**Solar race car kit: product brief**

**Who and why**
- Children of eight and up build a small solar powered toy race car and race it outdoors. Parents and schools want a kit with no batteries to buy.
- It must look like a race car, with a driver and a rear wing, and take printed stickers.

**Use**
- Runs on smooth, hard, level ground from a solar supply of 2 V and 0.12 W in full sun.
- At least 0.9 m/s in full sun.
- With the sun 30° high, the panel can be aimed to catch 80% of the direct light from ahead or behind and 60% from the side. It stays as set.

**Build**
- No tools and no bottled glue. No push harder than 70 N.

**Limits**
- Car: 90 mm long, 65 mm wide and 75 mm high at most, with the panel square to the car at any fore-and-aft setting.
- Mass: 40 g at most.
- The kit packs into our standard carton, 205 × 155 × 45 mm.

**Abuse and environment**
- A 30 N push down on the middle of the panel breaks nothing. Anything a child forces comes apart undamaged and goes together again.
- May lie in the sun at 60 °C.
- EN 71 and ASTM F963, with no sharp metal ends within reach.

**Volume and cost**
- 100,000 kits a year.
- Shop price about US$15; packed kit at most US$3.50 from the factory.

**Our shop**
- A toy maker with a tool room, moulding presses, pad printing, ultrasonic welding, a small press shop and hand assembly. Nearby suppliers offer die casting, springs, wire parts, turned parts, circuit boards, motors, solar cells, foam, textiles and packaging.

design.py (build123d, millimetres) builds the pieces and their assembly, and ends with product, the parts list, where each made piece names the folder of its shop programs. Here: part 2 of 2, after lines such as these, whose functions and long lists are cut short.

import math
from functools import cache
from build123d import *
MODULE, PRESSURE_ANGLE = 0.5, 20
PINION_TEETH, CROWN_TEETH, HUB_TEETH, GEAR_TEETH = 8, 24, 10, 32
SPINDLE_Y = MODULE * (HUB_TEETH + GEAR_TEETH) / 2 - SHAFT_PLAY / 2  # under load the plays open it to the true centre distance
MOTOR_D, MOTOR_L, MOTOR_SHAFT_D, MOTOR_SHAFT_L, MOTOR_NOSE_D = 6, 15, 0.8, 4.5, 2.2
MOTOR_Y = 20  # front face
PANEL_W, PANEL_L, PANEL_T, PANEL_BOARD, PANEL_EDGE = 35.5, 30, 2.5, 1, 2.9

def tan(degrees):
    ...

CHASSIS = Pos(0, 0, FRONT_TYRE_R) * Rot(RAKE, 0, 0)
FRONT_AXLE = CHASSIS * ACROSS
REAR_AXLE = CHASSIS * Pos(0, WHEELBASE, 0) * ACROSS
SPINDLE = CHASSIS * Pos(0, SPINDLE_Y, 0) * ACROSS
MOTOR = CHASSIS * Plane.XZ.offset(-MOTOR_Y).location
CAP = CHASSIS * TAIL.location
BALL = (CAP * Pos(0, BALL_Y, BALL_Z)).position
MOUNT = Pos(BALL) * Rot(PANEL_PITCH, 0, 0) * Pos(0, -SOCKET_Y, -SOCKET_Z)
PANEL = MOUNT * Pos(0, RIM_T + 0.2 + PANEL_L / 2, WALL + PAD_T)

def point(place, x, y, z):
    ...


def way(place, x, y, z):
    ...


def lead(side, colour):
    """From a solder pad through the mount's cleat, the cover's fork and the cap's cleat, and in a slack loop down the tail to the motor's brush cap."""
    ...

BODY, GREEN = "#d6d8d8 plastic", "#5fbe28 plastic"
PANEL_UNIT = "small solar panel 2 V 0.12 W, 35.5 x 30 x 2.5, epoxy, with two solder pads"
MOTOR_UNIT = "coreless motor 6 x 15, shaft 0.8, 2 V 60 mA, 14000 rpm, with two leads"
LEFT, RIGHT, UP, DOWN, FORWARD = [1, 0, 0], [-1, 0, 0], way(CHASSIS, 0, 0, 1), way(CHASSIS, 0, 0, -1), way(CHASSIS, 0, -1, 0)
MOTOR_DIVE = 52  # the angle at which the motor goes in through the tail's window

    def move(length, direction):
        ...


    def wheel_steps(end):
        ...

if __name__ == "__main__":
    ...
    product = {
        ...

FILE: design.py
        "pieces": {
            **{name: {"folder": name.lower().replace(" ", "_"), "material": material, "finish": finish} for name, material, finish in [
                ("Shell", "ABS", BODY), ("Floor", "ABS", BODY), ("Helmet", "ABS", BODY), ("Panel joint", "ABS", BODY),
                ("Wire cover", "ABS", BODY), ("Panel mount", "ABS", BODY), ("Front rim", "ABS", BODY), ("Rear rim", "ABS", BODY),
                ("Front tyre", "TPE", GREEN), ("Rear tyre", "TPE", GREEN), ("Foam pad", "foam", "white plastic"),
                ("Motor pinion", "acetal (POM)", "white plastic"), ("Red gear", "acetal (POM)", "#c8281e plastic"),
                ("Axle gear", "acetal (POM)", "#55585c plastic"), ("Front axle", "cold-heading steel C10C", "nickel"),
                ("Rear axle", "cold-heading steel C10C", "nickel"), ("Short shaft", "cold-heading steel C10C", "nickel")]},
            "Solar panel": {"bought": PANEL_UNIT, "material": "fibreglass, silicon and epoxy", "finish": "#0a1648 plastic", "grams": 3.6},
            "Panel conductors": {"bought": PANEL_UNIT, "material": "tinned copper", "finish": "tinned", "grams": 0.05},
            "Motor can": {"bought": MOTOR_UNIT, "material": "steel, nickel plated", "finish": "nickel", "grams": 1.6},
            "Motor shaft": {"bought": MOTOR_UNIT, "material": "stainless steel", "finish": "steel", "grams": 0.09},
        },
        "bodies": {
            "chassis": ["Floor-1", "Shell-1", "Helmet-1", "Panel joint-1", "Wire cover-1", "Motor can-1", "Short shaft-1"],
            "front wheels": ["Front axle-1", "Axle gear-1", "Front rim-1", "Front rim-2", "Front tyre-1", "Front tyre-2"],
            "rear wheels": ["Rear axle-1", "Rear rim-1", "Rear rim-2", "Rear tyre-1", "Rear tyre-2"],
            "red gear": ["Red gear-1"],
            "rotor": ["Motor shaft-1", "Motor pinion-1"],
            "panel": ["Panel mount-1", "Foam pad-1", "Foam pad-2", "Solar panel-1", "Panel conductors-1"],
        },
        "joins": [
            ["Shell-1", "Floor-1", "snap"],  # four catches of 3.5 N: about 20 N shut the body, and about 40 N between tail and wheels pull it open
            ["Helmet-1", "Shell-1", "press"], ["Wire cover-1", "Panel joint-1", "press"],  # on crush ribs, about 25 N each
            ["Panel joint-1", "Shell-1", "snap"], ["Panel mount-1", "Panel joint-1", "snap"],
            ["Motor pinion-1", "Motor shaft-1", "press"], ["Axle gear-1", "Front axle-1", "press"],
            *[[f"{end} rim-{n}", f"{end} axle-1", "press"] for end in ("Front", "Rear") for n in (1, 2)],
            *[[f"{end} tyre-{n}", f"{end} rim-{n}", "press"] for end in ("Front", "Rear") for n in (1, 2)],
            *[[f"Foam pad-{n}", face, "glue"] for face in ("Panel mount-1", "Solar panel-1") for n in (1, 2)],
        ],
        "joints": [
            {"name": "front axle", "type": "hinge", "on": "chassis", "moves": "front wheels", "at": point(FRONT_AXLE, 0, 0, 0), "axis": LEFT},
            {"name": "rear axle", "type": "hinge", "on": "chassis", "moves": "rear wheels", "at": point(REAR_AXLE, 0, 0, 0), "axis": LEFT},
            {"name": "red gear", "type": "hinge", "on": "chassis", "moves": "red gear", "at": point(SPINDLE, 0, 0, 0), "axis": LEFT},
            {"name": "motor", "type": "hinge", "on": "chassis", "moves": "rotor", "at": point(MOTOR, 0, 0, 0), "axis": FORWARD},
            # The jaws press with 12 N and hold 10 mN m, against 0.3 from the panel's weight. Forward the tray meets the tail, rearward
            # the jaws meet the channel, and to the sides and in turning they meet the stalk. Forced further, the socket comes off the ball
            # (about 25 N straight up, 4 to 7 N on the tray's edge) before the stalk can break.
            {"name": "panel", "type": "ball", "on": "chassis", "moves": "panel", "at": list(BALL), "axis": way(MOUNT, 0, 0, 1),
             "range": {"lean": [-10, 75], "tilt": [-16, 16], "turn": [-42, 42]}, "holds_by": ["Panel mount-1", "Panel joint-1"]},
        ],
        "couples": [
            {"follows": "red gear", "drive": "front axle", "ratio": -GEAR_TEETH / HUB_TEETH, "between": ["Red gear-1", "Axle gear-1"]},
            {"follows": "motor", "drive": "red gear", "ratio": CROWN_TEETH / PINION_TEETH, "between": ["Motor pinion-1", "Red gear-1"]},
        ],
        # Estimated ratings: 0.07 mN m at 8000 rpm, through 9.6 : 1 at 75%: 833 rpm at the wheels, 1.05 m/s. The panel's current limits the peak.
        "drives": [{"joint": "front axle", "by": ["Motor can-1", "Motor shaft-1"], "rated": 0.0005, "peak": 0.0006, "speed": 5000}],
        "rolls": {"along": [0, -1, 0], "wheels": [["front axle", "Front tyre-1"], ["rear axle", "Rear tyre-1"]], "driven_by": "front axle"},
        # One rail: the panel, 2 V and 60 mA in full sun, is the only source. Its plus pad feeds the motor by the red lead and the
        # black lead returns to its minus pad, both 30 AWG, soldered, and pinched in two cleats. There is no switch, driver, brake or sensor: shade stops the car.
        "cables": [lead(1, "red plastic"), lead(-1, "black plastic")],
        "order": [
            # Panel and motor come wired together. The motor is passed through under the spoiler, the panel's rear edge is tucked in
            # there and its front laid down on the pads, and the leads are pressed into the mount's cleat.
            {"group": "panel", "steps": [
                {"put": ["Panel mount-1"]},
                {"put": ["Foam pad-1", "Foam pad-2"], "from": way(MOUNT, 0, 0, 1), "travel": 10},
                {"put": ["Solar panel-1", "Panel conductors-1"], "turn": {"at": point(PANEL, 0, PANEL_L / 2, 0), "axis": LEFT, "angle": -8},
                 "path": [move(14, way(MOUNT, 0, -7, 1)), move(12, way(MOUNT, 0, 0, 1))]}]},
            {"group": "motor", "steps": [{"put": ["Motor can-1", "Motor shaft-1"]}, {"put": ["Motor pinion-1"], "from": FORWARD, "travel": 6}]},
            {"put": ["Shell-1"]},
            {"put": ["Helmet-1"], "from": UP, "travel": 18},
            # The motor dives in through the open window, pinion first, and is swung up into the shell's fork, against its front stop.
            {"put": ["@motor"], "turn": {"at": point(CHASSIS, 0, MOTOR_Y + MOTOR_L, MOTOR_D / 2), "axis": LEFT, "angle": MOTOR_DIVE},
             "path": [move(8, UP), move(40, way(CHASSIS, 0, 1, tan(MOTOR_DIVE)))]},
            # The leads go along the cap's open slot into its cleat; then cap, cover and panel go on.
            {"put": ["Panel joint-1"], "from": way(CAP, 0, 0, 1), "travel": 14},
            {"put": ["Wire cover-1"], "from": way(CAP, 0, 0, 1), "travel": 8},
            {"put": ["@panel"], "from": way(MOUNT, 0, 0, 1), "travel": 10},
            # The shell is turned over. The shafts are laid in its ribs one by one, each gear rolling into mesh, and the floor shuts them in;
            # its saddles close under the motor, which the fork's prongs keep from turning.
            {"group": "red gear", "steps": [{"put": ["Red gear-1"]}, {"put": ["Short shaft-1"], "from": LEFT, "travel": 20}]},
            {"put": ["@red gear"], "turn": {"at": point(CHASSIS, 0, SPINDLE_Y + MODULE * CROWN_TEETH / 2, 0), "axis": LEFT, "angle": 14},
             "path": [move(2.8, FORWARD), move(16, DOWN)]},
            {"group": "front wheels", "steps": [{"put": ["Front axle-1"]}, {"put": ["Axle gear-1"], "from": RIGHT, "travel": 22}, *wheel_steps("Front")]},
            {"put": ["@front wheels"], "turn": {"at": point(CHASSIS, 0, MODULE * GEAR_TEETH / 2, -MODULE), "axis": LEFT, "angle": 28},
             "path": [move(1.2, way(CHASSIS, 0, -5, -2)), move(16, DOWN)]},
            {"group": "rear wheels", "steps": [{"put": ["Rear axle-1"]}, *wheel_steps("Rear")]},
            {"put": ["@rear wheels"], "from": DOWN, "travel": 20},
            {"put": ["Floor-1"], "from": DOWN, "travel": 20},
        ],
        "show": [
            {"move": {"panel.lean": 25}, "seconds": 1},
            {"move": {"panel.lean": 5, "panel.tilt": 14, "panel.turn": 20}, "seconds": 1},
            {"move": {"panel.lean": -8, "panel.tilt": 0, "panel.turn": 0}, "seconds": 1},
            {"move": {"front axle": 720}, "seconds": 3, "steady": True},
        ],
        "spec": {"grams": 29, "volts": 2, "watts": 0.12},
    }
